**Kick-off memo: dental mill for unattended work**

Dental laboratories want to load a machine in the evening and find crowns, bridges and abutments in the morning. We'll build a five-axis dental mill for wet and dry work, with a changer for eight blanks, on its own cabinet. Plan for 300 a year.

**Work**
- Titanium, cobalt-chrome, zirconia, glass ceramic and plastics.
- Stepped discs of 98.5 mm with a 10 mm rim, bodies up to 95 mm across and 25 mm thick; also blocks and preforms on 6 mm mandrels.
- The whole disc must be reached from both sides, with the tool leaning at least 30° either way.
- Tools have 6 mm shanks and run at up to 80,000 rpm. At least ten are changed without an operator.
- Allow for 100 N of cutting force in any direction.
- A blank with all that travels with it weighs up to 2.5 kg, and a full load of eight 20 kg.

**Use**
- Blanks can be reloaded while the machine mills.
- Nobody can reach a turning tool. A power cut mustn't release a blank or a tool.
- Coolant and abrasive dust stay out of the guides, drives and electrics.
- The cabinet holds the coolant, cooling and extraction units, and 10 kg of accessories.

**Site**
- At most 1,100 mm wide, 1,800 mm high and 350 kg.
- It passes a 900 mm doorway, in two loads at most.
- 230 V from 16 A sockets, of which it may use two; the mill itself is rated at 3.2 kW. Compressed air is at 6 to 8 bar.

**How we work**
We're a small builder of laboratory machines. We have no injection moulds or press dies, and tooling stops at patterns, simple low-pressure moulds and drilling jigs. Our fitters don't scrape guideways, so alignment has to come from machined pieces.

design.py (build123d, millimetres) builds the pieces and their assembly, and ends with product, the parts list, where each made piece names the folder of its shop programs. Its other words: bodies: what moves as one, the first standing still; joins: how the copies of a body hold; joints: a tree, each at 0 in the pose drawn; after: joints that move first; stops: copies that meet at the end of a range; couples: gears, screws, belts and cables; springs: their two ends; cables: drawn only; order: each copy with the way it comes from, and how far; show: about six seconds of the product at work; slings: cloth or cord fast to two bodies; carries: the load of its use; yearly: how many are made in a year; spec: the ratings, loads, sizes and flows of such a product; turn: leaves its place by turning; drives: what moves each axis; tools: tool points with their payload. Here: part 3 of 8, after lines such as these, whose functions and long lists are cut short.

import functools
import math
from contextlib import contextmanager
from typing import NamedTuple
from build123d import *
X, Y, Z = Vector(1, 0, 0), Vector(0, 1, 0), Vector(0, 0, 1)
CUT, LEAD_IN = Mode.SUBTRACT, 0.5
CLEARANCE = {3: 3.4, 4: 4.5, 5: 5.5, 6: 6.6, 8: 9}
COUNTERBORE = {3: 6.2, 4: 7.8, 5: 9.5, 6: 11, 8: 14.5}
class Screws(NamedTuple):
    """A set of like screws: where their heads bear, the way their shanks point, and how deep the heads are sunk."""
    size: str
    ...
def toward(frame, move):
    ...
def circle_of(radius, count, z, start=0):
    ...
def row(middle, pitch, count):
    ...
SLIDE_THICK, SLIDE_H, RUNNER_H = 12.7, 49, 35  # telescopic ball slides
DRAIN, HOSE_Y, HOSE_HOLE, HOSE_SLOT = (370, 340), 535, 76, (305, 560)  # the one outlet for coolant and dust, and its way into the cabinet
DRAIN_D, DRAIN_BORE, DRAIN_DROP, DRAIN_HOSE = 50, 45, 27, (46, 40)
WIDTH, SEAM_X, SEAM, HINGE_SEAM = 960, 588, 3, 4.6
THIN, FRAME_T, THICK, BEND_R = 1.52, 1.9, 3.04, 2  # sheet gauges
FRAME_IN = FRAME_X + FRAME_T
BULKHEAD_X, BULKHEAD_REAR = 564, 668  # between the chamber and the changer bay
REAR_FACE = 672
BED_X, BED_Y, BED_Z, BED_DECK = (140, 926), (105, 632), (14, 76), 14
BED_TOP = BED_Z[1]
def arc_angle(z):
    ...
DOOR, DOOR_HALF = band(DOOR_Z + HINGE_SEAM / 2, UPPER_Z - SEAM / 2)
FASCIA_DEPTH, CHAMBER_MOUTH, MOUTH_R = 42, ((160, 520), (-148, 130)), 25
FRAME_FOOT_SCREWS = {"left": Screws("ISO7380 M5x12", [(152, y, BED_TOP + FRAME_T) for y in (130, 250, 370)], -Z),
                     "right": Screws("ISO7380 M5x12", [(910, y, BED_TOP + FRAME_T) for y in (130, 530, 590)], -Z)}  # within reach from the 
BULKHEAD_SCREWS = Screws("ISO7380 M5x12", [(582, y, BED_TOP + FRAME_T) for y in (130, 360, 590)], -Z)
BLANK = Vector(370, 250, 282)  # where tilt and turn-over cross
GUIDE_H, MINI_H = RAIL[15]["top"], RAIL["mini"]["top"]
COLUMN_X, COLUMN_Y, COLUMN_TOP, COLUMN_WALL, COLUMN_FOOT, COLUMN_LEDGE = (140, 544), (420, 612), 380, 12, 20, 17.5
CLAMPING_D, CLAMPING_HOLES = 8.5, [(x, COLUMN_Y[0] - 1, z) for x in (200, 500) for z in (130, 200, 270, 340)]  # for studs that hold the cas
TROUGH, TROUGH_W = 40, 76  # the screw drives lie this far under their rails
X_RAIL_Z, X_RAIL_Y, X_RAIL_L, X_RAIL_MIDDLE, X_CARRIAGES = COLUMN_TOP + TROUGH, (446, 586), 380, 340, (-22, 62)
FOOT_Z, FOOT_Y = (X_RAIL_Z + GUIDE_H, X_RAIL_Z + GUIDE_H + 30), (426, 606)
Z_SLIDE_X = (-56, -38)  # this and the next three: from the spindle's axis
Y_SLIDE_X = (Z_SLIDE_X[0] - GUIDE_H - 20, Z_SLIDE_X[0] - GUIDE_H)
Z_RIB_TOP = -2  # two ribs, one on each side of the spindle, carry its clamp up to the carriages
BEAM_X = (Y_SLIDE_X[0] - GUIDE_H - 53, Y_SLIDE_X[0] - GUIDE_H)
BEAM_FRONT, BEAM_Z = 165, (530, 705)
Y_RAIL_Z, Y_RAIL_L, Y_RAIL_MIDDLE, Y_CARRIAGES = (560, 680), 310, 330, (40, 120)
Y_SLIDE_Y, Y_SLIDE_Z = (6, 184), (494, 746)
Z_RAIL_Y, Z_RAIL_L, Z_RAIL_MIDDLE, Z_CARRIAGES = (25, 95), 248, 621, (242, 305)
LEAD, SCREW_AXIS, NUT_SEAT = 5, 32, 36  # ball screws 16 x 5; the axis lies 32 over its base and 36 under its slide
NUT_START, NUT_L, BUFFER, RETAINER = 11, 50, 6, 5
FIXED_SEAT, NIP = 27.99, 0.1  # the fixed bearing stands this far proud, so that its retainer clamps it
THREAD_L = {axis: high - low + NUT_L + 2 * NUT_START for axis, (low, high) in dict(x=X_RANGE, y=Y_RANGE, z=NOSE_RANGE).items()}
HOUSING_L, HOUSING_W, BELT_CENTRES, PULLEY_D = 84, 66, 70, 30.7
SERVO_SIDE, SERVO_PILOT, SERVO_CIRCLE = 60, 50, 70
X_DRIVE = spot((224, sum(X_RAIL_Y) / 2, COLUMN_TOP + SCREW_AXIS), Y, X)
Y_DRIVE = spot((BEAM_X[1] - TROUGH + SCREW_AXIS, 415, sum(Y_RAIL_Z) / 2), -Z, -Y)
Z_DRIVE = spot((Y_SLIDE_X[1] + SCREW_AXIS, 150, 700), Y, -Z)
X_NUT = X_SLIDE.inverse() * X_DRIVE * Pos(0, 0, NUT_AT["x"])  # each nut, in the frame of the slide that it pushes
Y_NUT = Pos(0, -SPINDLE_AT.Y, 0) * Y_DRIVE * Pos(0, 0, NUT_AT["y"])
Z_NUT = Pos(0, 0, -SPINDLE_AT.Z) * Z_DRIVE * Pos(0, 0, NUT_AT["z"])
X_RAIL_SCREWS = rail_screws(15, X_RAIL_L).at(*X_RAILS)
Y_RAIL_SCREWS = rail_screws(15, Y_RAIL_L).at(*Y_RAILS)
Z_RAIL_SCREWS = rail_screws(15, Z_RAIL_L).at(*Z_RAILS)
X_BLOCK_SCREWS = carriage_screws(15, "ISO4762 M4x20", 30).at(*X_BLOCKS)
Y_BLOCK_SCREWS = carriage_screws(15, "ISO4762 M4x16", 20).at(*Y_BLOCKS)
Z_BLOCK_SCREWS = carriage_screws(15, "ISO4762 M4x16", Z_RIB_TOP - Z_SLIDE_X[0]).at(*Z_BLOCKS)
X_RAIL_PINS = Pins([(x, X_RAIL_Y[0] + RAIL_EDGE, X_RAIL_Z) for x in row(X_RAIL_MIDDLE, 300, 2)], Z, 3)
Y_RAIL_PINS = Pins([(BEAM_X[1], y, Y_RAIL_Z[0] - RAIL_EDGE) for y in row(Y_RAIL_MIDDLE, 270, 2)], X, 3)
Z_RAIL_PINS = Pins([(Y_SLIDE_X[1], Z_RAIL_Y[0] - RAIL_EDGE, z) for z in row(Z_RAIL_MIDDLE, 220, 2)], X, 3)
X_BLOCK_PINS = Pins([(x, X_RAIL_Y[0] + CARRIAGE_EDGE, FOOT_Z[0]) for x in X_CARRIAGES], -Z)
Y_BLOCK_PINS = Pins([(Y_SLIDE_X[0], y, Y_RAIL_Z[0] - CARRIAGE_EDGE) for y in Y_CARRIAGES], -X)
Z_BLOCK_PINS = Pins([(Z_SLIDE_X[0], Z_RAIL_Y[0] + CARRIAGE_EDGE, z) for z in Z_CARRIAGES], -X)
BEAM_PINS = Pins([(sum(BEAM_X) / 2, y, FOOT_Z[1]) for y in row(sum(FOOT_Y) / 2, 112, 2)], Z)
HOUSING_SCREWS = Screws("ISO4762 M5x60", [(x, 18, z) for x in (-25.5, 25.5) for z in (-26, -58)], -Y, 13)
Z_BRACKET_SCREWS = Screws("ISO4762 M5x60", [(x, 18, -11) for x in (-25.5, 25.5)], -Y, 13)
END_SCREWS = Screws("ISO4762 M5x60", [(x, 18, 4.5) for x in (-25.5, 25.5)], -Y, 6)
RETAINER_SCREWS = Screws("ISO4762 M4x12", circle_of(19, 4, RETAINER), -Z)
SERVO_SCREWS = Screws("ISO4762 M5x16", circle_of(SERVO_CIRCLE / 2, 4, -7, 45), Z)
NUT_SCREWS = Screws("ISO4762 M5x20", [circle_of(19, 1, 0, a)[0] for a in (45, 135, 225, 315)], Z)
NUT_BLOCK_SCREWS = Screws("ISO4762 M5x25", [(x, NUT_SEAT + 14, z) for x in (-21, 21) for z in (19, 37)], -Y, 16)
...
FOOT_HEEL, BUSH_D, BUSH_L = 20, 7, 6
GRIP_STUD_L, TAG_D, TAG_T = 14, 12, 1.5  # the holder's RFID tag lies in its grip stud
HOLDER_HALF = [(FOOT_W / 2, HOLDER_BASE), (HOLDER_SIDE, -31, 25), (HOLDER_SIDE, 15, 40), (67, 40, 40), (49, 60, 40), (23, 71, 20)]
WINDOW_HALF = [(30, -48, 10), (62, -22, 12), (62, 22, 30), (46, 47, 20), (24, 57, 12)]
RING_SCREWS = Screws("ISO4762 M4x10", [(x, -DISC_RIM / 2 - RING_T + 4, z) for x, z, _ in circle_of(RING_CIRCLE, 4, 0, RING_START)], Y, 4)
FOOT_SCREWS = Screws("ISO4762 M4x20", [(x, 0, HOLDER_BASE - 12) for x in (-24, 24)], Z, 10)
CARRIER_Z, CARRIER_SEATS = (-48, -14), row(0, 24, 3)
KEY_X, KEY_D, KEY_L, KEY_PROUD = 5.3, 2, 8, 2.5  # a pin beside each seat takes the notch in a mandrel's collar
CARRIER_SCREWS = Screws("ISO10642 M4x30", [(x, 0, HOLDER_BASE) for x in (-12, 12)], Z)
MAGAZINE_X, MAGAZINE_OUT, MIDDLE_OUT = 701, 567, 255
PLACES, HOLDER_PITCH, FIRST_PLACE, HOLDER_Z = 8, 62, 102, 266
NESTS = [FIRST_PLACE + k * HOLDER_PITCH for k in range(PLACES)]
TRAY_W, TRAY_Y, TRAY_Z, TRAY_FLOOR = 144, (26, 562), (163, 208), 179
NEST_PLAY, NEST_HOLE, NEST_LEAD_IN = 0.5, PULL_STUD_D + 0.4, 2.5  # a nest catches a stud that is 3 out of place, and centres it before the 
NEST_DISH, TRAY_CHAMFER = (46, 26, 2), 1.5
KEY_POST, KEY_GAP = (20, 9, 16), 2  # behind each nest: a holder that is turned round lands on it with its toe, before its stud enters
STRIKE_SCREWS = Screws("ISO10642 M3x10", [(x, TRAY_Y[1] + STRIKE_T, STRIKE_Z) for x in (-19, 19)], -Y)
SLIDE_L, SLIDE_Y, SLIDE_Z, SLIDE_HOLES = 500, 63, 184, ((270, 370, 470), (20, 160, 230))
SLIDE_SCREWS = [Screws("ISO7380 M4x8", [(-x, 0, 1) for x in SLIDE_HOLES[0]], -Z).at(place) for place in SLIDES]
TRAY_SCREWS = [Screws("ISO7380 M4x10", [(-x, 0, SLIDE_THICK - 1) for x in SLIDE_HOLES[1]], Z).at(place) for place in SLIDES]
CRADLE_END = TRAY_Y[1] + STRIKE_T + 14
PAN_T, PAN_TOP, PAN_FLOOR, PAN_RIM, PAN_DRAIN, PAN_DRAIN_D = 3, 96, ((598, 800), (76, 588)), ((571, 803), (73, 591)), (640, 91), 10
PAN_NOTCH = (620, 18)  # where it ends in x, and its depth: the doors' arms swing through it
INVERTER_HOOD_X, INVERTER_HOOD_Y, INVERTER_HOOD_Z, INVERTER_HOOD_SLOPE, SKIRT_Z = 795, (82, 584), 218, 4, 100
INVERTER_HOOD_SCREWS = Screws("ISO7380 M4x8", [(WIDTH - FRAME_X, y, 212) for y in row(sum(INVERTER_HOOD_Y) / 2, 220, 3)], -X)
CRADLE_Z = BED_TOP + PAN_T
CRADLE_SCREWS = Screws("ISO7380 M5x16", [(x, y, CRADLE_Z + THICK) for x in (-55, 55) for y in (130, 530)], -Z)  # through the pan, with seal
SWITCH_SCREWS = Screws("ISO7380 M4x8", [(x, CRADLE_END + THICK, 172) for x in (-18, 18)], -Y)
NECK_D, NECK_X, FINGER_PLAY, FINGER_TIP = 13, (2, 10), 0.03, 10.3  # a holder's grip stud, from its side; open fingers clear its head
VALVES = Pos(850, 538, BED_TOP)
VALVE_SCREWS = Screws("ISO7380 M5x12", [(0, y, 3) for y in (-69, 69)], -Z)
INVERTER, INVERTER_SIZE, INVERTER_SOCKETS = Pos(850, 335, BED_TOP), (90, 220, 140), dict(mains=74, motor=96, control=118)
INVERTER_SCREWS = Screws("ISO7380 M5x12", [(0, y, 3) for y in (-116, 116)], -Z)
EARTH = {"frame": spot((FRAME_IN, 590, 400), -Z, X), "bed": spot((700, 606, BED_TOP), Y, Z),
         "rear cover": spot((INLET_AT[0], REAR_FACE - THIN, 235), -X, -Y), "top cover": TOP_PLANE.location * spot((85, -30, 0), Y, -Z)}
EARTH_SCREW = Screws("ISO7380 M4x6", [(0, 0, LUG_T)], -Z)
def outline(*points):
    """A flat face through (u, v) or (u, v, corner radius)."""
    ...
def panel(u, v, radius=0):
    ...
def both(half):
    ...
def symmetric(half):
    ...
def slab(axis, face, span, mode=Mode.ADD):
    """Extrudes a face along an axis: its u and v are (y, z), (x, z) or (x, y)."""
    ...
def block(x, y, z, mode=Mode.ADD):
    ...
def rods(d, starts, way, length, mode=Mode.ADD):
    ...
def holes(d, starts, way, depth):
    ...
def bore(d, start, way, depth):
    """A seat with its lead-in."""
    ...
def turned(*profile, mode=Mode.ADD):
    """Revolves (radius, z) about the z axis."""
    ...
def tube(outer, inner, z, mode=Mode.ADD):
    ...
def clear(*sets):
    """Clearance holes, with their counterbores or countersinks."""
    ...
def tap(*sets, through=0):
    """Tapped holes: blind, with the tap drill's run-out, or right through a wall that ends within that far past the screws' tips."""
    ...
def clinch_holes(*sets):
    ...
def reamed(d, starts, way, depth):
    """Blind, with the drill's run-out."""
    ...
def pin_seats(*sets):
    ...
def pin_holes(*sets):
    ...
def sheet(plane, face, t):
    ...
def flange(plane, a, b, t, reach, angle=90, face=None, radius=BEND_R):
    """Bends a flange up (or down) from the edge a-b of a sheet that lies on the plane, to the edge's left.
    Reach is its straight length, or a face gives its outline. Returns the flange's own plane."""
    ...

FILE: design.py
# ================================================================ bed and column
DRAFT, STOCK = 1.5, 4  # of the sand castings
BED_RIB_X, BED_RIB_Y = (BED_X[0], 222, 520, 660, 800, BED_X[1]), (BED_Y[0], 268, 432, BED_Y[1])
BED_WINDOW = ((234, 508), (135, 398))


def drafted(face, z, length, mode=Mode.ADD, rounded=0):
    """A body that narrows by the foundry's draft as it leaves the height z; its far end may be rounded."""
    with BuildPart(mode=Mode.PRIVATE) as body:
        extrude(Plane.XY.offset(z) * face, abs(length), dir=Z * math.copysign(1, length), taper=DRAFT)
        if rounded:
            fillet(body.faces().sort_by(Axis.Z)[-1 if length > 0 else 0].edges(), rounded)
    add(body.part, mode=mode)


@functools.cache
def bed_casting():
    """A ribbed deck with a window for the tub's sump, with stock on top."""
    low, high = BED_Z
    with BuildPart() as bed:
        drafted(panel(BED_X, BED_Y, 16), high + STOCK, low - high - STOCK)
        for x in zip(BED_RIB_X, BED_RIB_X[1:]):
            for y in zip(BED_RIB_Y, BED_RIB_Y[1:]):
                u = (x[0] + (14 if x[0] == BED_X[0] else 5), x[1] - (14 if x[1] == BED_X[1] else 5))
                v = (y[0] + (14 if y[0] == BED_Y[0] else 5), y[1] - (14 if y[1] == BED_Y[1] else 5))
                feet = [(a, b) for a, b in FEET if u[0] < a < u[1] and v[0] < b < v[1]]
                if x[0] < BED_WINDOW[0][0] < x[1] and y[0] < BED_WINDOW[1][1]:
                    continue
                if feet:  # the corner is left full for a foot
                    v = (feet[0][1] + 16, v[1]) if y[0] == BED_Y[0] else (v[0], feet[0][1] - 16)
                drafted(panel(u, v, 12), low, high - BED_DECK - low, CUT, rounded=5)
        drafted(panel(*BED_WINDOW, 20), low, high + STOCK - low, CUT)
        drafted(panel((DRAIN[0] - 32, DRAIN[0] + 32), (370, 470), 8), low, 44, CUT, rounded=4)  # the drain hose's way
    return bed.part


def make_bed():
    with BuildPart() as bed:
        add(bed_casting())
        block((0, WIDTH), (0, REAR_FACE), (BED_TOP, BED_TOP + STOCK), CUT)
        tap(COLUMN_SCREWS, BULKHEAD_SCREWS, *FRAME_FOOT_SCREWS.values(), CRADLE_SCREWS.at(Pos(MAGAZINE_X, 0, 0)), VALVE_SCREWS.at(VALVES), INVERTER_SCREWS.at(INVERTER), through=8)
        tap(EARTH_SCREW.at(EARTH["bed"]))
        tap(Screws("ROD M10x26", [(x, y, BED_Z[0]) for x, y in FEET], Z))
    return bed.part


def column_hollow():
    low, (front, rear) = BED_TOP - STOCK, COLUMN_Y
    with BuildPart() as hollow:
        extrude(Plane.XY.offset(low) * panel((COLUMN_X[0] + COLUMN_WALL, COLUMN_X[1] - COLUMN_WALL), (front + 2 + COLUMN_WALL, rear - COLUMN_WALL), 16), COLUMN_TOP - 18 - low, dir=Z, taper=1)
        fillet(hollow.faces().sort_by(Axis.Z)[-1].edges(), 6)
    return hollow.part


@functools.cache
def column_casting():
    """A hollow box, open below, with a foot flange, two rail pads and pads for the tilt drive and the loom; stock on all that is milled."""
    low, (front, rear), rise = BED_TOP - STOCK, COLUMN_Y, COLUMN_TOP + STOCK - BED_TOP + STOCK
    lean = rise * math.tan(math.radians(DRAFT))
    with BuildPart() as column:
        drafted(panel(COLUMN_X, (front - 21, rear + 20), 10), low, COLUMN_FOOT + 2 * STOCK)
        extrude(Plane.XY.offset(low) * panel((COLUMN_X[0] + 0.2, COLUMN_X[1] - 0.2), (front + 1, rear), 12), rise, dir=Z, taper=1)
        extrude(Plane.XY.offset(low) * panel((BLANK.X - 86, BLANK.X + 86), (front - STOCK - lean * 0.6, front + 22), 6), BLANK.Z + 82 - low, dir=Z, taper=1)
        extrude(Plane.XY.offset(low) * panel((LOOM_FIXED.position.X - 52, LOOM_FIXED.position.X + 52), (rear - 22, rear + 1.2), 6), rise, dir=Z, taper=1)
        for y in X_RAIL_Y:
            drafted(panel((COLUMN_X[0] + 7, COLUMN_X[1] - 7), (y - 17, y + 17), 6), COLUMN_TOP, TROUGH + STOCK)
        add(column_hollow(), mode=CUT)
    return column.part


def column_cuts():
    """What is milled from below, the front and the back: the face that each cut starts from, its way and its depth."""
    def upright(y, x, z):
        return Plane.XZ.offset(-y) * panel(x, z, 10)

    def beside(y):
        return Plane.XY.offset(BED_TOP) * panel((COLUMN_X[0] - 12, COLUMN_X[1] + 12), y, 10)

    (front, rear), seat = COLUMN_Y, COLUMN_SCREWS.seats[0][2]
    return {"tilt pad": (upright(front - 7, (BLANK.X - 100, BLANK.X + 100), (BLANK.Z - 80, BLANK.Z + 95)), Y, 7),
            "tilt drive": (upright(front, (BLANK.X - 54, BLANK.X + 54), (BLANK.Z - 54, BLANK.Z + 54)), Y, 22),
            "front seats": (upright(front - 22, (COLUMN_X[0] - 12, COLUMN_X[1] + 12), (seat, seat + 24)), Y, 21),
            "front edge": (beside((front - 42, front - COLUMN_LEDGE)), Z, COLUMN_FOOT + 2 * STOCK + 1),
            "rear edge": (beside((rear + COLUMN_LEDGE, rear + 42)), Z, COLUMN_FOOT + 2 * STOCK + 1),
            "loom seat": (upright(rear, (LOOM_FIXED.position.X - 40, LOOM_FIXED.position.X + 40), (COLUMN_TOP - 32, COLUMN_TOP + 16)), -Y, rear - FOOT_Y[1]),
            "rear seats": (upright(rear + 21, (COLUMN_X[0] - 12, COLUMN_X[1] + 12), (seat, seat + 24)), -Y, 20)}


def make_column():
    with BuildPart() as column:
        add(column_casting())
        block((0, WIDTH), (0, REAR_FACE), (0, BED_TOP), CUT)
        block((0, WIDTH), (0, REAR_FACE), (X_RAIL_Z, X_RAIL_Z + STOCK), CUT)
        block((0, WIDTH), (sum(X_RAIL_Y) / 2 - TROUGH_W / 2, sum(X_RAIL_Y) / 2 + TROUGH_W / 2), (COLUMN_TOP, X_RAIL_Z), CUT)
        for face, way, depth in column_cuts().values():
            extrude(face, depth, dir=way, mode=CUT)
        holes(25, [(COLUMN_X[0] - 1, 500, BLANK.Z - 50)], X, 30)  # the rotary drives' cables
        holes(CLAMPING_D, CLAMPING_HOLES, Y, COLUMN_Y[1] - COLUMN_Y[0] + 1)
        clear(COLUMN_SCREWS)
        tap(X_RAIL_SCREWS, HOUSING_SCREWS.at(X_DRIVE), END_SCREWS.at(X_DRIVE * Pos(0, 0, THREAD_L["x"])))
        tap(TILT_FLANGE_SCREWS.at(Pos(BLANK) * TILT), through=14)
        tap(LOOM_SCREWS.at(LOOM_FIXED), through=8)
        pin_seats(X_RAIL_PINS, TILT_PINS.at(Pos(BLANK) * TILT))
    return column.part

# ================================================================ slides; x counts from the spindle's axis, and on the Y and Z slides y does too
def make_saddle_foot():
    with BuildPart() as foot:
        slab(Z, panel((BEAM_X[0], 96), FOOT_Y, 8), FOOT_Z)
        slab(Z, panel((-112, 20), (sum(FOOT_Y) / 2 - 36, sum(FOOT_Y) / 2 + 36), 12), (FOOT_Z[0] + 12, FOOT_Z[1]), CUT)
        clear(X_BLOCK_SCREWS, BEAM_SCREWS, NUT_BLOCK_SCREWS.at(X_NUT))
        tap(LOOM_SCREWS.at(LOOM_MOVING), LOOM_CROSS_SCREWS.at(LOOM_CROSS))
        pin_seats(X_BLOCK_PINS, BEAM_PINS)
    return foot.part


def make_saddle_beam():
    middle = sum(Y_RAIL_Z) / 2
    with BuildPart() as beam:
        slab(X, outline((BEAM_FRONT, BEAM_Z[0], 8), (330, BEAM_Z[0], 60), (FOOT_Y[0], FOOT_Z[1] + 20, 12), (FOOT_Y[0], FOOT_Z[1]), (FOOT_Y[1], FOOT_Z[1]), (FOOT_Y[1], BEAM_Z[1] - 20, 12),
                        (FOOT_Y[1] - 60, BEAM_Z[1], 12), (BEAM_FRONT, BEAM_Z[1], 8)), BEAM_X)
        block((BEAM_X[1] - TROUGH, BEAM_X[1]), (BEAM_FRONT, FOOT_Y[1]), (middle - TROUGH_W / 2, middle + TROUGH_W / 2), CUT)
        tap(BEAM_SCREWS, Y_RAIL_SCREWS)
        tap(HOUSING_SCREWS.at(Y_DRIVE), END_SCREWS.at(Y_DRIVE * Pos(0, 0, THREAD_L["y"])), through=4)
        pin_seats(Y_RAIL_PINS)
        pin_holes(BEAM_PINS)
    return beam.part


def make_y_slide():
    with BuildPart() as slide:
        slab(X, panel(Y_SLIDE_Y, Y_SLIDE_Z, 5), Y_SLIDE_X)
        clear(Y_BLOCK_SCREWS, NUT_BLOCK_SCREWS.at(Y_NUT))
        tap(Z_RAIL_SCREWS, Z_BRACKET_SCREWS.at(Z_DRIVE), END_SCREWS.at(Z_DRIVE * Pos(0, 0, THREAD_L["z"])), through=12)
        tap(LOOM_ARM_SCREWS)
        pin_seats(Y_BLOCK_PINS, Z_RAIL_PINS)
    return slide.part


def make_z_slide():
    neck, top, beside, ribs = CLAMP_W / 2, Z_CARRIAGES[1] + 22, SPINDLE_D / 2 + 1, (Z_SLIDE_X[1], Z_RIB_TOP)
    plate = outline((-neck, CLAMP_Z[0], 5), (neck, CLAMP_Z[0], 5), (neck, 212, 12), (113, 212, 4), (113, top, 4), (5, top, 4), (-neck, 190, 40))
    with BuildPart() as slide:
        slab(X, plate, (Z_SLIDE_X[0], Z_RIB_TOP))
        slab(X, panel(both(2 * neck), (0, CLAMP_Z[1] + 0.5)), ribs, CUT)  # the clamp's seat
        slab(X, panel(both(beside), (0, top + 10)), ribs, CUT)  # the spindle's way
        slab(X, panel((74, 120), (0, top + 10)), ribs, CUT)  # the nut arm's seat
        slab(X, panel((-neck, 0), (212, top)), ribs, CUT)
        clear(Z_BLOCK_SCREWS, CLAMP_SCREWS)
        tap(Z_NUT_ARM_SCREWS.at(Z_NUT), through=8)
        pin_seats(Z_BLOCK_PINS, CLAMP_PINS)
    return slide.part


def make_spindle_clamp():
    with BuildPart() as clamp:
        slab(Z, panel((Z_SLIDE_X[1], -0.5), both(CLAMP_W / 2)), CLAMP_Z)
        holes(SPINDLE_D, [(0, 0, CLAMP_Z[0])], Z, CLAMP_Z[1] - CLAMP_Z[0])
        tap(CLAMP_SCREWS, CAP_SCREWS, SHROUD_SCREWS)
        pin_holes(CLAMP_PINS)
    return clamp.part


def make_clamp_cap():
    with BuildPart() as cap:
        slab(Z, outline((0.5, -CLAMP_W / 2), (26, -CLAMP_W / 2, 4), (40, -22, 20), (40, 22, 20), (26, CLAMP_W / 2, 4), (0.5, CLAMP_W / 2)), CLAMP_Z)
        holes(SPINDLE_D, [(0, 0, CLAMP_Z[0])], Z, CLAMP_Z[1] - CLAMP_Z[0])
        clear(CAP_SCREWS)
        holes(8.2, [port + Z * CLAMP_Z[0] for port in PORTS], Z, CLAMP_Z[1] - CLAMP_Z[0])  # the feed pipes' ways
    return cap.part


def make_nose_shroud():
    """Slim, so that it clears the turn-over drive at full tilt; the passages for coolant and air are printed in it."""
    low, high = SHROUD_Z
    gallery = lambda turn: Vector(GALLERY[0], 0, GALLERY[1]).rotate(Axis.Z, turn)
    mouths = [(nozzle * Pos(0, 0, -1)).position for nozzle in NOZZLES]
    coolant, air = (port + Z * PORT_Z for port in PORTS)
    with BuildPart() as shroud:
        turned((13, low), (17, low), (25.5, 33), (26, 40), (34, 48), (36, 56), (36, high), (13, high))
        for y in (-1, 1):
            slab(Z, outline((-27, y * 22), (-12, y * 31), (-12, y * 42, 4), (-27, y * 42, 4)), (high - 5, high))
        for nozzle in NOZZLES:
            rods(9, [(nozzle * Pos(0, 0, -4)).position], toward(nozzle, Z), 20)
        rods(13, [port + Z * (PORT_Z - 10) for port in PORTS], Z, high - PORT_Z + 10)
        turned((0, 26), (13, 26), (23, 34), (23, 54), (31.5, 56), (31.5, high), (0, high), mode=CUT)
        clear(SHROUD_SCREWS)
        holes(8.4, SHROUD_SCREWS.seats, -Z, 10)
        with BuildSketch(Plane.XZ.rotated((0, 0, COOLANT_TURNS[0] - 6))):
            with Locations(GALLERY):
                Circle(GALLERY_D / 2)
        revolve(axis=Axis.Z, revolution_arc=COOLANT_TURNS[-1] + 12, mode=CUT)
        holes(8.1, [port + Z * high for port in PORTS], -Z, high - PIPE_Z[0])
        holes(PIPE_D - 2, [port + Z * high for port in PORTS], -Z, high - PORT_Z + 3)
        for nozzle in NOZZLES:
            holes(4.2, [(nozzle * Pos(0, 0, -2)).position], toward(nozzle, Z), NOZZLE_L + 2)
        for d, start, end in [(4.8, coolant, gallery(PORT_TURN)), (2.5, air, mouths[-1]), *[(3, gallery(turn), mouth) for turn, mouth in zip(COOLANT_TURNS, mouths)]]:
            holes(d, [start], end - start, (end - start).length)
    return shroud.part


def make_nozzle():
    with BuildPart() as nozzle:
        tube(4, 2.4, (0, NOZZLE_L))
    return nozzle.part


def make_feed_pipe():
    return ring(PIPE_D, PIPE_D - 2, PIPE_Z)


def make_loom_bracket():
    """Cable ties pass the holes of its shelf, which take a loom either way."""
    bend = FRAME_T + BEND_R
    with BuildPart() as bracket:
        shelf = Plane.XY.offset(-FRAME_T)
        sheet(shelf, outline((-LOOM_W / 2, bend), (LOOM_W / 2, bend), (LOOM_W / 2, LOOM_W, 4), (-LOOM_W / 2, LOOM_W, 4)), FRAME_T)
        flange(shelf, (LOOM_W / 2, bend), (-LOOM_W / 2, bend), FRAME_T, LOOM_DROP + 7 - bend, -90)
        holes(5.5, [(x, y, 0) for x in row(0, 14, 4) for y in row(LOOM_W / 2 + 3, 13, 4)], -Z, FRAME_T)
        clear(LOOM_SCREWS)
    return bracket.part


def make_loom_arm():
    """It reaches out from the Y slide, behind the Z motor; the loom is tied under its shelf."""
    (left, right), low, back = LOOM_ARM_X, LOOM_ARM_Z + THICK + 3, Y_SLIDE_Y[1]
    with BuildPart() as arm:
        web = Plane((0, back, 0), x_dir=-X, z_dir=Y)
        sheet(web, outline((-right, low), (-Y_SLIDE_X[0], low, 3), (-Y_SLIDE_X[0], low + 46, 5), (-Y_SLIDE_X[1] - 5, low + 46, 20), (-right, low + 18, 5)), THICK)
        flange(web, (-left, low), (-right, low), THICK, 40, radius=3)
        holes(5.5, [(x, back + y, LOOM_ARM_Z) for x in row(sum(LOOM_ARM_X) / 2, 12, 4) for y in (18, 38)], Z, THICK)
        clear(LOOM_ARM_SCREWS)
    return arm.part


# ---------------------------------------------------------------- ball screw drives, each in its drive's frame
def make_drive_housing():
    with BuildPart() as housing:
        slab(Z, panel(both(HOUSING_W / 2), (-SCREW_AXIS, 31), 3), (-HOUSING_L, -NIP))
        bore(FIXED_SEAT, (0, 0, -NIP), -Z, 16 - NIP)
        holes(24.5, [(0, 0, 0)], -Z, 20)
        holes(40, [(0, 0, -HOUSING_L)], Z, HOUSING_L - 20)
        bore(SERVO_PILOT + 0.05, (0, 0, -HOUSING_L), Z, 3.5)
        holes(12, COUPLING_SCREWS.seats, Y, 28)  # for the coupling's key
        clear(HOUSING_SCREWS)
        tap(RETAINER_SCREWS, SERVO_SCREWS.at(SERVO))
    return housing.part


def make_z_drive_bracket():
    """The motor's holes are wide, so that it can be drawn back to tension the belt."""
    with BuildPart() as bracket:
        slab(Z, panel(both(HOUSING_W / 2), (-SCREW_AXIS, BELT_CENTRES + 32), 3), (-Z_BRACKET_L, -NIP))
        block((-40, 40), (31, 110), (Z_SERVO.position.Z, 0), CUT)
        bore(FIXED_SEAT, (0, 0, -NIP), -Z, 16 - NIP)
        holes(24.5, [(0, 0, 0)], -Z, Z_BRACKET_L)
        holes(SERVO_PILOT + 1.5, [Z_SERVO.position], -Z, 8)
        holes(6.2, Z_SERVO_SCREWS.seats, -Z, Z_SERVO_SCREWS.length)
        clear(Z_BRACKET_SCREWS)
        tap(RETAINER_SCREWS, GUARD_SCREWS)
    return bracket.part


def make_belt_guard():
    with BuildPart() as guard:
        slab(Z, panel(both(32), both(6), 4), (-Z_BRACKET_L - 3, -Z_BRACKET_L))
        for r, high, mode in ((19.8, 28.5, Mode.ADD), (18, 26.5, CUT)):
            slab(Z, panel(both(r), (-r, BELT_CENTRES + r), r - 0.1), (-Z_BRACKET_L - high, -Z_BRACKET_L), mode)
        clear(GUARD_SCREWS)
    return guard.part


def make_bearing_retainer():
    with BuildPart() as retainer:
        slab(Z, panel(both(24), both(24), 8), (0, RETAINER))
        holes(22, [(0, 0, 0)], Z, RETAINER)
        clear(RETAINER_SCREWS)
    return retainer.part


def make_end_block():
    with BuildPart() as end:
        slab(Z, panel(both(HOUSING_W / 2), (-SCREW_AXIS, 24), 3), (-5, 14))
        bore(26.01, (0, 0, 14), -Z, 15)  # H7, and deeper than the bearing: this end floats
        holes(18, [(0, 0, 14)], -Z, 19)
        clear(END_SCREWS)
    return end.part


def make_nut_block():
    with BuildPart() as nut:
        slab(Z, outline((-28, NUT_SEAT), (-28, -12, 10), (-16, -22, 6), (16, -22, 6), (28, -12, 10), (28, NUT_SEAT)), (10, 46))
        bore(28.05, (0, 0, 10), Z, 36)
        tap(NUT_SCREWS, NUT_BLOCK_SCREWS)
    return nut.part


def make_z_nut_arm():
    face = Z_SLIDE_X[1] - Z_DRIVE.position.X
    with BuildPart() as arm:
        slab(Z, outline((-68, face), (-28, face, 8), (-28, -12, 10), (-16, -22, 6), (16, -22, 6), (28, -12, 10), (28, 28, 12), (-68, 28, 2)), (10, 46))
        bore(28.05, (0, 0, 10), Z, 36)
        tap(NUT_SCREWS)
        clear(Z_NUT_ARM_SCREWS)
    return arm.part


# ================================================================ rotary drives
def make_rotary_housing():
    half = ROTARY_SIDE / 2
    with BuildPart() as housing:
        slab(Z, panel(both(half), both(half), 12), (-ROTARY_L, 0))
        bore(REDUCER_D + 0.02, (0, 0, 0), -Z, 27)
        holes(STATOR_D + 0.05, [(0, 0, 0)], -Z, -STATOR_Z)
        holes(STATOR_D - 3, [(0, 0, 0)], -Z, ROTARY_L)
        holes(11, [(0, half, CABLE_HOLE_Z)], -Y, 24)
        tap(REDUCER_SCREWS, READER_SCREWS, ROTARY_COVER_SCREWS, SEAL_COVER_SCREWS, TURN_HOUSING_SCREWS, RACK_SCREWS)
        pin_seats(TURN_PINS)
    return housing.part


def make_rotor_hub():
    with BuildPart() as hub:
        turned((10.5, INPUT_Z), (17.01, INPUT_Z), (17.01, INPUT_Z + 3), (22, INPUT_Z + 3), (22, STATOR_Z + 10), (ROTOR_BORE / 2 - 0.015, STATOR_Z + 10), (ROTOR_BORE / 2 - 0.015, ENCODER_Z),
               (17.25, ENCODER_Z), (17.25, INPUT_Z - 4.5), (10.5, INPUT_Z - 4.5))
        clear(HUB_SCREWS._replace(size="ISO4762 M3x4.5"))
    return hub.part


def rotary_cover(bore, depth):
    half, back = ROTARY_SIDE / 2, -ROTARY_L - ROTARY_COVER
    with BuildPart() as cover:
        slab(Z, panel(both(half), both(half), 12), (back, -ROTARY_L))
        holes(92, [(0, 0, -ROTARY_L)], -Z, 7)
        holes(bore, [(0, 0, -ROTARY_L)], -Z, depth)
        clear(ROTARY_COVER_SCREWS)
    return cover.part


def make_turn_cover():
    with BuildPart() as cover:
        add(rotary_cover(LANCE_SPIGOT[0], 10))  # seat of the lance's foot
        holes(6, [(x, ROTARY_SIDE / 2, HOSE_Z) for x in GROMMET_X.values()], -Y, HOSE_GROMMET_L + 1)  # for its hoses' grommets
    return cover.part


def make_tilt_cover():
    """A pot behind it holds the brake; the turn-over drive's cables leave through the pot's floor."""
    back, floor, inner, outer = -ROTARY_L - ROTARY_COVER, BRAKE_Z[0], BRAKE_D / 2 + 0.05, BRAKE_D / 2 + 5
    with BuildPart() as cover:
        add(rotary_cover(2 * inner, ROTARY_COVER))
        turned((10, floor - BRAKE_FLOOR), (outer, floor - BRAKE_FLOOR), (outer, back), (inner, back), (inner, floor), (10, floor))
        clear(BRAKE_SCREWS)
    return cover.part


def seal_seat():
    bore(95.1, (0, 0, 0), Z, 13)
    holes(REDUCER_D + 2, [(0, 0, 0)], Z, SEAL_COVER)
    bore(SEAL_D, (0, 0, SEAL_COVER), -Z, SEAL_W)


def make_turn_seal_cover():
    with BuildPart() as cover:
        slab(Z, panel(both(ROTARY_SIDE / 2), both(ROTARY_SIDE / 2), 12), (0, TURN_FLANGE_T))
        rods(TURN_BOSS_D, [(0, 0, 0)], Z, SEAL_COVER)
        seal_seat()
        clear(TURN_SEAL_SCREWS)
    return cover.part


def make_tilt_flange():
    with BuildPart() as plate:
        slab(Z, panel(both(76), both(76), 12), (0, SEAL_COVER))
        seal_seat()
        clear(SEAL_COVER_SCREWS, TILT_FLANGE_SCREWS)
        pin_holes(TILT_PINS)
        tap(TUB_SCREWS)
    return plate.part


def make_tilt_arm():
    """Cranked, and bored for the turn-over drive's cables; its origin is the blank's centre."""
    middle, output = sum(ARM_Y) / 2, TILT.position.Y - OUTPUT_Z
    with BuildPart() as arm:
        slab(Y, outline((ARM_END, -ARM_H / 2, 8), (-60, -ARM_H / 2, 60), (-20, -46, 46), (46, -46, 45), (46, 46, 45), (-20, 46, 46), (-60, ARM_H / 2, 60), (ARM_END, ARM_H / 2, 8)), ARM_Y)
        slab(Y, outline((ARM_END, -ARM_H / 2, 8), (ARM_BOSS, -ARM_H / 2), (ARM_BOSS, ARM_H / 2), (ARM_END, ARM_H / 2, 8)), (ROTARY_SIDE / 2, ARM_Y[0]))
        for d, end in ((OUTPUT_D, TILT.position.Y - SEAL_SLEEVE_Z[1]), (SEAL_SLEEVE_BORE - 0.04, output), (SPIGOT_D - 0.02, output + SPIGOT_L)):
            rods(d, [(0, ARM_Y[1], 0)], Y, end - ARM_Y[1])
        holes(20, [(0, output + SPIGOT_L, 0)], -Y, output + SPIGOT_L - middle + 10)
        reamed(OUTPUT_PIN_D + 0.02, [(TILT * Pos(*OUTPUT_PIN, OUTPUT_Z)).position], -Y, OUTPUT_PIN_L / 2 + 1)
        pin_holes(TURN_PINS.at(TURN))
        holes(20, [(ARM_END, middle, 0)], X, -ARM_END - 1)
        holes(12, [(TURN.position.X + CABLE_HOLE_Z, ROTARY_SIDE / 2, 0)], Y, middle - ROTARY_SIDE / 2)
        clear(ARM_HUB_SCREWS.at(TILT), TURN_HOUSING_SCREWS.at(TURN))
    return arm.part


def make_seal_sleeve():
    """The hardened and ground seat of the tilt axis' seal, with a lead-in for the lip; its collar shields the seal and runs in the tub's wall."""
    (low, high), inner, outer = SEAL_SLEEVE_Z, SEAL_SLEEVE_BORE / 2, OUTPUT_D / 2
    with BuildPart() as sleeve:
        turned((inner, low), (outer - 0.6, low), (outer, low + 2), (outer, high - 2), (SEAL_D / 2, high - 2), (SEAL_D / 2, high), (inner, high))
    return sleeve.part


def make_chuck_body():
    """The piston's cylinder; the air lance enters through a seal in its floor."""
    top, spigot = CAGE_Z[1] + 1, SPIGOT_D / 2 - 0.01
    with BuildPart() as body:
        turned((spigot - LEAD_IN, -SPIGOT_L), (spigot, LEAD_IN - SPIGOT_L), (spigot, 0), (OUTPUT_D / 2, 0), (OUTPUT_D / 2, top), (CHUCK_BORE / 2 + LEAD_IN, top), (CHUCK_BORE / 2, top - LEAD_IN), (CHUCK_BORE / 2, CHUCK_FLOOR),
               (LANCE_SEAL_D / 2, CHUCK_FLOOR), (LANCE_SEAL_D / 2, CHUCK_FLOOR - AIR_SEAL_W), (LANCE_D / 2 + 0.4, CHUCK_FLOOR - AIR_SEAL_W), (LANCE_D / 2 + 0.4, -SPIGOT_L))
        reamed(OUTPUT_PIN_D + 0.03, [(*OUTPUT_PIN, 0)], Z, OUTPUT_PIN_L / 2 + 1)
        clear(CHUCK_SCREWS._replace(size="ISO4762 M4x35"))
    return body.part


def make_ball_cage():
    (low, high), seat, pilot_ = CAGE_Z, PULL_STUD_D / 2, CHUCK_BORE / 2 - 0.015
    with BuildPart() as cage:
        turned((seat, low), (STEM_D / 2, low), (STEM_D / 2, high), (pilot_, high), (pilot_, high + 1), (OUTPUT_D / 2, high + 1), (OUTPUT_D / 2, CHUCK_L), (seat + CHUCK_MOUTH, CHUCK_L), (seat, CHUCK_L - CHUCK_MOUTH))
        for way in (X.rotate(Axis.Z, turn) for turn in BALL_TURNS):
            holes(BALL_D + 0.1, [way * BALL_LIP + Z * BALL_Z], way, 5)
            holes(BALL_D - 0.2, [Z * BALL_Z], way, seat)  # its lip keeps the ball in
        holes(CHUCK_PIN_HOLE, [(0, y, CHUCK_L) for y in CHUCK_PINS], -Z, CHUCK_L - high)
        holes(JET_D, JETS, -Z, CHUCK_L - high)
        clear(CHUCK_SCREWS)
    return cage.part


def make_chuck_piston():
    """Open below for turning its wedge, and shut there by a plug. Two vents and its collar's chamfer let the purge air on to the jets."""
    (low, high), (lower, upper), rim, free, collar = PISTON_Z, PISTON_GROOVE, CHUCK_BORE / 2 - 0.03, PULL_STUD_D / 2 + BALL_D + 0.1, COLLAR_D / 2
    wedge = lambda z: (BALL_CIRCLE + BALL_D / 2 / math.cos(math.radians(WEDGE)) - (z - BALL_Z) * math.tan(math.radians(WEDGE)), z)
    knee = wedge(BALL_Z - 0.4)
    with BuildPart() as piston:
        turned((PLUG_D / 2, low), (rim, low), (rim, lower), (17.3, lower), (17.3, upper), (rim, upper), (rim, SPRING_SEAT), (collar, SPRING_SEAT), (collar, high - 2), (collar - 2, high), wedge(high), knee,
               (free, sum(knee) - free), (free, low + PLUG_T), (PLUG_D / 2, low + PLUG_T))
        for vent in VENTS:
            holes(VENT_D, [vent], Vector(-vent[0], -vent[1], 0), collar - free + 0.5)
    return piston.part


def make_piston_plug():
    """The purge tube passes it through a seal."""
    r, seat, way = PLUG_D / 2 + 0.02, PURGE_SEAL_D / 2, PURGE_D / 2 + 0.4
    with BuildPart() as plug:
        turned((seat, 0), (r, 0), (r, PLUG_T - LEAD_IN), (r - LEAD_IN, PLUG_T), (way, PLUG_T), (way, AIR_SEAL_W), (seat, AIR_SEAL_W))
    return plug.part


def make_air_lance():
    return ring(LANCE_D, LANCE_D - 2 * LANCE_WALL, LANCE_Z)


def make_purge_tube():
    return ring(PURGE_D, PURGE_D - 2 * PURGE_WALL, PURGE_Z)


def make_lance_foot():
    """Both tubes are bonded into it; it leads one hose into the purge tube, and the other into the ring round it."""
    (low, high), r, spigot = LANCE_FOOT_Z, LANCE_FOOT_D / 2, LANCE_SPIGOT[0] / 2 - 0.02
    inward = {name: toward(nipple, -Z) for name, nipple in NIPPLES.items()}
    with BuildPart() as foot:
        turned((0, low - LANCE_SPIGOT[1]), (spigot, low - LANCE_SPIGOT[1]), (spigot, low), (r, low), (r, high), (0, high))
        holes(LANCE_D + 0.1, [(0, 0, high)], -Z, high - LANCE_Z[0])
        holes(PURGE_D + 0.1, [(0, 0, high)], -Z, high - PURGE_Z[0])
        for name, radius in (("purge", 0), ("chuck", RELEASE_R)):
            mouth = Z * HOSE_Z - inward[name] * r
            holes(3.1, [mouth], inward[name], 2.5)
            holes(1.8, [mouth], inward[name], r - radius + 0.5)
            holes(1.8, [Z * LANCE_Z[0] - inward[name] * radius], -Z, LANCE_Z[0] - HOSE_Z + 0.5)
    return foot.part


def make_tool_rack():
    """So high that the spindle's nose clears the turn-over drive while it takes a tool. The pockets are open below, so coolant and chips fall through, and the tools' tips hang free."""
    with BuildPart() as rack:
        slab(Z, panel(RACK_X, RACK_Y, 3), RACK_Z)
        block(RACK_X, (RACK_Y[0], RACK_Y[1] - RACK_LEG), (RACK_Z[0], RACK_SHELF), CUT)
        holes(POCKET_D, [(x, y, RACK_Z[1]) for x, y in POCKETS], -Z, SLEEVE_L)
        holes(7, [(x, y, RACK_Z[1]) for x, y in POCKETS], -Z, RACK_Z[1] - RACK_SHELF)
        holes(12.03, [(*PROBE_AT, RACK_Z[1])], -Z, RACK_Z[1] - RACK_SHELF)
        holes(4, [PROBE_SCREW.position], -X, 6)  # M4 set screw
        clear(RACK_SCREWS.at(TURN))
    return rack.part


# ================================================================ chamber
@functools.cache
def tub_body(inset):
    """The rotationally moulded tub, or the room in it. Its floor falls to the drain, and a hood on the right lets raised holders in.."""
    left, right = TUB_X
    front = [(DOOR * Pos(0, FASCIA_DEPTH + FRAME_T, s)).position for s in (-172, 260)]
    across = outline((left, 126, 20), (BLANK.X - SUMP_HALF, TUB_FLOOR, 60), (BLANK.X + SUMP_HALF, TUB_FLOOR, 60), (right, 104, 20), (right, TUB_HOOD, 18), (HOOD_X, TUB_HOOD, 18), (HOOD_X, TUB_ROOF, 7), (left, TUB_ROOF, 9))
    heel = TUB_REAR - TUB_HEEL * math.tan(math.radians(arc_angle(DOOR.position.Z)))
    back = outline((0, 0), (heel, 0), (TUB_REAR, TUB_HEEL, 60), (TUB_REAR, TUB_KNEE, 60), (TUB_REAR + (600 - TUB_KNEE) * math.tan(math.radians(TUB_LEAN)), 600), (0, 600))
    along = outline((front[1].Y, front[1].Z), (front[0].Y, front[0].Z, 20), (192, 40), (500, 40), (500, front[1].Z))
    if inset:
        across, along, back = (offset(section, -inset, kind=Kind.INTERSECTION) for section in (across, along, back))
    with BuildPart() as body:
        slab(Y, across, (0, COLUMN_Y[1]))
        for section, side in ((back, 1), (along, -1)):
            slab(X, section, (0, WIDTH), Mode.INTERSECT)
            rim = [edge for face in body.faces() if side * face.normal_at().Y > 0.1 and side * (face.center().Y - BLANK.Y) > 50 for edge in face.edges()]
            fillet([edge for edge in rim if sum(edge.is_same(other) for other in rim) == 1], 8 - inset)
    return body.part


def tub_openings():
    """Each opening's outline, outside its wall, the way through the wall, and how far. The tub lies on its front while the rear one is cut."""
    inward, wall = (DOOR * Pos(Y)).position - DOOR.position, TUB_WALL + 2
    return {"mouth": (DOOR * (Plane.XZ.offset(-FASCIA_DEPTH - FRAME_T) * panel(*CHAMBER_MOUTH, MOUTH_R)), inward, wall),
            "roof": (Plane.XY.offset(TUB_ROOF) * panel(*ROOF_OPENING, ROOF_OPENING_R), -Z, wall),
            "slot": (Plane.YZ.offset(TUB_X[1]) * panel(SLOT_Y, SLOT_Z, SLOT_R), -X, wall),
            "tilt shaft": (Plane((BLANK.X, TUB_REAR - TUB_WALL / 2, BLANK.Z), z_dir=inward).offset(11) * Circle(SEAL_D / 2 + 2, mode=Mode.PRIVATE), -inward, 22),
            "drain": (Plane((*DRAIN, TUB_FLOOR)) * Circle(DRAIN_D / 2, mode=Mode.PRIVATE), Z, wall),
            "air inlet": (AIR_INLET * Circle(DRAIN_D / 2, mode=Mode.PRIVATE), X, wall)}


def make_tub():
    outside, inside, openings = tub_body(0), tub_body(TUB_WALL), tub_openings()
    with BuildPart() as tub:
        add(outside)
        add(inside, mode=CUT)
        for face, way, depth in openings.values():
            extrude(face, depth, dir=way, mode=CUT)
        holes(6, [LAMP_AT, CAMERA_AT], Z, TUB_WALL)
        clear(TUB_SCREWS.at(Pos(BLANK) * TILT), TUB_SIDE_SCREWS, LAMP_SCREWS.at(Pos(LAMP_AT)), CAMERA_SCREWS.at(Pos(CAMERA_AT)), BOOT_SCREWS.at(*BOOT_CLAMPS))
    return tub.part

def make_boot_clamp():
    """Two of these angles make the frame that squeezes the boot's flange against the tub's roof."""
    (x, y), wide = BOOT_HALF, BOOT_FLANGE
    with BuildPart() as clamp:
        slab(Z, outline((-x - wide, -y - wide, 4), (x + wide, -y - wide, 4), (x + wide, y - 0.5), (x, y - 0.5), (x, -y, 3), (-x - wide, -y)), (-THICK, 0))
        tap(BOOT_SCREWS, through=1)
    return clamp.part


def make_chip_screen():
    """Two tabs hang in the outlet and keep it there; a third stands up for the fingers."""
    half, plane = DRAIN_BORE / 2 - 1.5 - THIN - BEND_R, Plane.XY
    with BuildPart() as screen:
        sheet(plane, outline((-45, -half, 6), (45, -half), (45, half), (-45, half, 6)), THIN)
        flange(plane, (-6, half), (6, half), THIN, 7, -90)
        flange(plane, (6, -half), (-6, -half), THIN, 7, -90)
        flange(plane, (45, half), (45, -half), THIN, 8)
        for x in row(0, 7, 7):
            reach = half - (5 if abs(x) < 10 else 2.5)
            slab(Z, panel((x - 2.6, x + 2.6), both(reach), 1.5), (0, THIN), CUT)
    return screen.part


def make_shutter():
    face, bend = BULKHEAD_X - MINI_H, FRAME_T + BEND_R
    with BuildPart() as shutter:
        web = Plane((face, 0, 0), x_dir=-Y, z_dir=-X)
        low, high = SHUTTER_Z
        sheet(web, outline((-SHUTTER_Y[0], low, 6), (-SHUTTER_Y[1], low, 6), (-SHUTTER_Y[1], high), (-SHUTTER_Y[0], high, 6)), FRAME_T)
        flange(web, (-SHUTTER_Y[1], CYLINDER.position.Z - 12), (-SHUTTER_Y[1], high), FRAME_T, 24)
        holes(6.5, [(CYLINDER.position.X, SHUTTER_Y[1], CYLINDER.position.Z)], Y, bend + 1)
        clear(SHUTTER_SCREWS, SHUTTER_TONGUE_SCREWS.at(SHUTTER_LOCK))
    return shutter.part


def make_cylinder_bracket():
    nose, bend = CYLINDER.position, THICK + 3
    with BuildPart() as bracket:
        web = Plane((BULKHEAD_X, 0, 0), x_dir=-Y, z_dir=-X)
        sheet(web, panel((-502, -(nose.Y - THICK + bend)), (nose.Z - 14, nose.Z + 14)), THICK)
        flange(web, (-(nose.Y - THICK + bend), nose.Z + 14), (-(nose.Y - THICK + bend), nose.Z - 14), THICK, 41.8, radius=3)
        holes(16.3, [nose + Y], -Y, 5)
        clinch_holes(CYLINDER_BRACKET_SCREWS)
    return bracket.part


# ================================================================ holders: origin at the disc's centre, front toward -y
def holder_frame():
    with BuildPart() as frame:
        slab(Y, symmetric(HOLDER_HALF), both(HOLDER_T / 2))
        chamfer([edge for side in (0, -1) for edge in frame.faces().sort_by(Axis.Y)[side].edges()], HOLDER_CHAMFER)
        tap(FOOT_SCREWS, Screws("ROD M6x8", [(HOLDER_SIDE, 0, 0)], -X))
        holes(HOLDER_SOCKET_D, [HOLDER_SOCKET.position], toward(HOLDER_SOCKET, -Z), 3)
    return frame.part


def make_disc_frame():
    with BuildPart() as frame:
        add(holder_frame())
        front = [(0, -HOLDER_T / 2, 0)]
        holes(RING_D + 0.4, front, Y, (HOLDER_T - DISC_RIM) / 2 + 0.3)  # the ring bears on the disc's rim alone
        holes(DISC_D + 0.2, front, Y, (HOLDER_T + DISC_RIM) / 2)
        holes(RING_BORE, front, Y, HOLDER_T)
        tap(RING_SCREWS)
    return frame.part


def make_block_frame():
    with BuildPart() as frame:
        add(holder_frame())
        slab(Y, symmetric(WINDOW_HALF), both(HOLDER_T / 2), CUT)
        clear(CARRIER_SCREWS)
    return frame.part


def make_holder_foot():
    """Its sole is milled, and left bare of paint."""
    sole = (0, 0, -FOOT_DROP)
    with BuildPart() as foot:
        slab(X, outline((-HOLDER_T / 2, HOLDER_BASE), (FOOT_TOE, 10 - FOOT_DROP), (FOOT_TOE, -FOOT_DROP), (FOOT_HEEL, -FOOT_DROP), (FOOT_HEEL, 10 - FOOT_DROP), (HOLDER_T / 2, HOLDER_BASE)), both(FOOT_W / 2))
        reamed(BUSH_D - 0.02, [(x, 0, -FOOT_DROP) for x in CHUCK_PINS], Z, BUSH_L + 0.2)
        reamed(STUD_SPIGOT[0] + 0.01, [sole], Z, STUD_SPIGOT[1] + 0.2)
        tap(Screws(f"ROD M6x{STUD_END}", [sole], Z))
        clear(FOOT_SCREWS)
    return foot.part


def ring_keyholes(wide):
    """On the ring's front, from each screw to the hole that passes its head."""
    half = math.radians(RING_TWIST / 2)
    with BuildSketch(Plane.XZ.offset(DISC_RIM / 2 + RING_T)) as slots:
        with PolarLocations(RING_CIRCLE * math.cos(half), 4, RING_START - RING_TWIST / 2):
            SlotCenterToCenter(2 * RING_CIRCLE * math.sin(half), wide, rotation=90)
    return slots.sketch


def make_clamp_ring():
    """With its four screws slackened, it twists off over their heads."""
    front, (floor, rim, deep) = -DISC_RIM / 2 - RING_T, RING_NOTCH
    edge = math.sqrt(RING_D ** 2 - rim ** 2) / 2
    notch = symmetric([(floor / 2, RING_D / 2 - deep, 4), (rim / 2, edge), (rim / 2, RING_D / 2 + 1)])
    with BuildPart() as ring:
        rods(RING_D, [(0, front, 0)], Y, RING_T)
        holes(RING_BORE, [(0, front, 0)], Y, RING_T)
        chamfer(ring.faces().sort_by(Axis.Y)[0].inner_wires()[0].edges(), RING_BEVEL)
        for turn in range(0, 360, 90):  # finger notches
            slab(Y, Rot(0, 0, turn) * notch, (front, front + RING_T), CUT)
        extrude(ring_keyholes(COUNTERBORE[4]), RING_SCREWS.sink, dir=Y, mode=CUT)
        extrude(ring_keyholes(CLEARANCE[4]), RING_T, dir=Y, mode=CUT)
        holes(RING_EYE, [(x, front, z) for x, z, _ in circle_of(RING_CIRCLE, 4, 0, RING_START - RING_TWIST)], Y, RING_T)
    return ring.part


def make_block_carrier():
    with BuildPart() as carrier:
        slab(Y, outline((-20, CARRIER_Z[0]), (20, CARRIER_Z[0]), (36, CARRIER_Z[0] + 14, 5), (36, CARRIER_Z[1], 2), (-36, CARRIER_Z[1], 2), (-36, CARRIER_Z[0] + 14, 5)), both(8))
        holes(6.02, [(x, 0, CARRIER_Z[1]) for x in CARRIER_SEATS], -Z, 12)
        holes(4, [(x, -8, CARRIER_Z[1] - 6) for x in CARRIER_SEATS], Y, 7)  # M4 set screws
        holes(3.5, [(x, -8, CARRIER_Z[1] - 17) for x in CARRIER_SEATS], Y, 16)
        reamed(KEY_D - 0.02, [(x + KEY_X, 0, CARRIER_Z[1]) for x in CARRIER_SEATS], -Z, KEY_L - KEY_PROUD)
        tap(CARRIER_SCREWS)
    return carrier.part


def make_pull_stud():
    """Its shoulder lies on z = 0, the chuck's face; the balls bear on the lower flank of its groove."""
    ball, r, slope = BALL_Z - CHUCK_L, PULL_STUD_D / 2 - 0.025, math.tan(math.radians(FLANK))
    flank = ball + (BALL_CIRCLE - r) * slope - BALL_D / 2 / math.cos(math.radians(FLANK))
    spigot, step = STUD_SPIGOT[0] / 2 - 0.01, STUD_SPIGOT[1]
    with BuildPart() as stud:
        turned((0, -PULL_STUD_L), (r - 0.5, -PULL_STUD_L), (r, 0.5 - PULL_STUD_L), (r, flank), (r - 2, flank + 2 * slope), (r - 2, ball + 1.6), (r, ball + 3.6), (r, 0), (spigot, 0), (spigot, step),
               (2.3, step), (2.3, step + 2), (3, step + 2), (3, STUD_END - 0.7), (2.3, STUD_END), (0, STUD_END))
        holes(STUD_KEY[0], [(0, 0, -PULL_STUD_L)], Z, STUD_KEY[1] + 1)
        hexagon(STUD_KEY[0], (-PULL_STUD_L, STUD_KEY[1] - PULL_STUD_L), CUT)
    return stud.part


def make_grip_stud():
    (low, high), r = NECK_X, NECK_D / 2
    with BuildPart() as stud:
        turned((0, -8), (2.3, -8), (3, -7.3), (3, -2), (2.3, -2), (2.3, 0), (9.5, 0), (9.5, low - LEAD_IN), (9.5 - LEAD_IN, low), (r, low), (r, high), (10 - LEAD_IN, high), (10, high + LEAD_IN), (10, GRIP_STUD_L - 1), (9, GRIP_STUD_L), (0, GRIP_STUD_L))
        holes(TAG_D + 0.1, [(0, 0, GRIP_STUD_L)], -Z, TAG_T)
    return stud.part


# ================================================================ magazine: x counts from its middle
def make_magazine_tray():
    (front, rear), half, sole = TRAY_Y, TRAY_W / 2, HOLDER_Z - FOOT_DROP
    with BuildPart() as tray:
        slab(Z, symmetric([(half + 10, front, 24), (half + 10, SLIDE_Y - 5), (half, SLIDE_Y - 5, 5), (half, rear, 4)]), TRAY_Z)
        slab(Z, symmetric([(half + 5, front + 5, 15), (half + 5, SLIDE_Y - 10, 5), (half - 9, SLIDE_Y - 4, 5), (half - 9, NESTS[-1] + FOOT_HEEL + KEY_GAP, 10)]), (TRAY_FLOOR, TRAY_Z[1]), CUT)
        chamfer(tray.faces().sort_by(Axis.Z)[-1].edges(), TRAY_CHAMFER)
        slab(Z, panel(both(48), (front + 11, front + 37), 12), TRAY_Z, CUT)  # grip
        for y in NESTS:
            slab(Z, panel(both(FOOT_W / 2 + 5), (y + FOOT_TOE - NEST_PLAY, y + FOOT_HEEL + NEST_PLAY), 5), (sole, TRAY_FLOOR), CUT)
            slab(Z, Pos(0, y) * panel(both(NEST_DISH[0] / 2), both(NEST_DISH[1] / 2), 12), (sole - NEST_DISH[2], sole), CUT)
        for y in NESTS[:-1]:  # the rear wall does it for the last
            slab(Z, Pos(0, y + FOOT_HEEL + KEY_GAP) * panel(both(KEY_POST[0] / 2), (0, KEY_POST[1]), 2), (TRAY_FLOOR, sole + KEY_POST[2]))
        with Locations(*[(0, y, sole - NEST_DISH[2]) for y in NESTS]):
            CounterSinkHole(NEST_HOLE / 2, NEST_HOLE / 2 + NEST_LEAD_IN, sole - TRAY_Z[0], counter_sink_angle=90)
        tap(*TRAY_SCREWS, through=2)
        tap(STRIKE_SCREWS)
    return tray.part


def make_magazine_cradle():
    half, bend, top = TRAY_W / 2 + SLIDE_THICK - 3, THICK + 3, SLIDE_Z + SLIDE_H / 2
    with BuildPart() as cradle:
        base, front, rear = Plane.XY.offset(CRADLE_Z), BED_Y[0] + 5, CRADLE_END - 3
        sheet(base, panel(both(half), (front, rear)), THICK)
        length, rise = rear - 5 - front, top - CRADLE_Z - bend
        wall = [(0, 0), (length, 0), (length, rise), (SLIDE_Y - front, rise, 4), (SLIDE_Y - front, rise - 45, 4)]
        flange(base, (-half, front), (-half, rear - 5), THICK, 0, face=outline(*wall), radius=3)
        flange(base, (half, rear - 5), (half, front), THICK, 0, face=outline(*[(length - p[0], *p[1:]) for p in wall]), radius=3)
        flange(base, (-45, rear), (45, rear), THICK, 101, radius=3)
        clinch_holes(*SLIDE_SCREWS)
        clear(CRADLE_SCREWS, SWITCH_SCREWS)
    return cradle.part


def pan_body(wall, top=PAN_TOP):
    """The drip pan's outer body, or with a wall the room in it. Its left side leans far out, to the bulkhead."""
    def section(z):
        share, spans = (z - BED_TOP) / (PAN_TOP - BED_TOP), []
        for floor, rim in zip(PAN_FLOOR, PAN_RIM):
            lean = [(b - a) / (PAN_TOP - BED_TOP) for a, b in zip(floor, rim)]
            spans.append([a + (b - a) * share + way * wall * math.hypot(1, slope) for a, b, slope, way in zip(floor, rim, lean, (1, -1))])
        (left, right), (front, rear), radius = *spans, 10 - wall
        notch, step = PAN_NOTCH[0] + front - PAN_FLOOR[1][0], front + PAN_NOTCH[1]
        return Plane.XY.offset(z) * outline((left, step, radius), (notch, step, 5 + wall), (notch, front, radius), (right, front, radius), (right, rear, radius), (left, rear, radius))

    with BuildPart() as body:
        loft([section(BED_TOP + wall), section(top)], ruled=True)
        fillet(body.faces().sort_by(Axis.Z)[0].edges(), 5 - wall)
    return body.part


def make_drip_pan():
    with BuildPart() as pan:
        add(pan_body(0))
        add(pan_body(PAN_T, PAN_TOP + 1), mode=CUT)
        block((BULKHEAD_X, PAN_RIM[0][0] + PAN_T), PAN_RIM[1], (BED_TOP, PAN_TOP), CUT)  # the leaning side is trimmed blunt
        holes(PAN_DRAIN_D + 0.1, [(*PAN_DRAIN, BED_TOP)], Z, PAN_T)
        clear(CRADLE_SCREWS.at(Pos(MAGAZINE_X, 0, 0)))
    return pan.part


def make_inverter_hood():
    """It falls from the right frame toward the pan, and its skirt ends just above that. Both ends are open for the inverter's air."""
    (front, rear), bend, slope = INVERTER_HOOD_Y, THIN + BEND_R, math.radians(INVERTER_HOOD_SLOPE)
    with BuildPart() as hood:
        skirt = Plane.YZ.offset(INVERTER_HOOD_X)
        sheet(skirt, panel(INVERTER_HOOD_Y, (SKIRT_Z, INVERTER_HOOD_Z - BEND_R)), THIN)
        across = (WIDTH - FRAME_IN - INVERTER_HOOD_X - 2 * bend) / math.cos(slope)
        roof = flange(skirt, (front, INVERTER_HOOD_Z - BEND_R), (rear, INVERTER_HOOD_Z - BEND_R), THIN, across, 90 - INVERTER_HOOD_SLOPE)
        flange(roof, (0, across), (rear - front, across), THIN, 22, 90 + INVERTER_HOOD_SLOPE)
        clinch_holes(INVERTER_HOOD_SCREWS)
    return hood.part
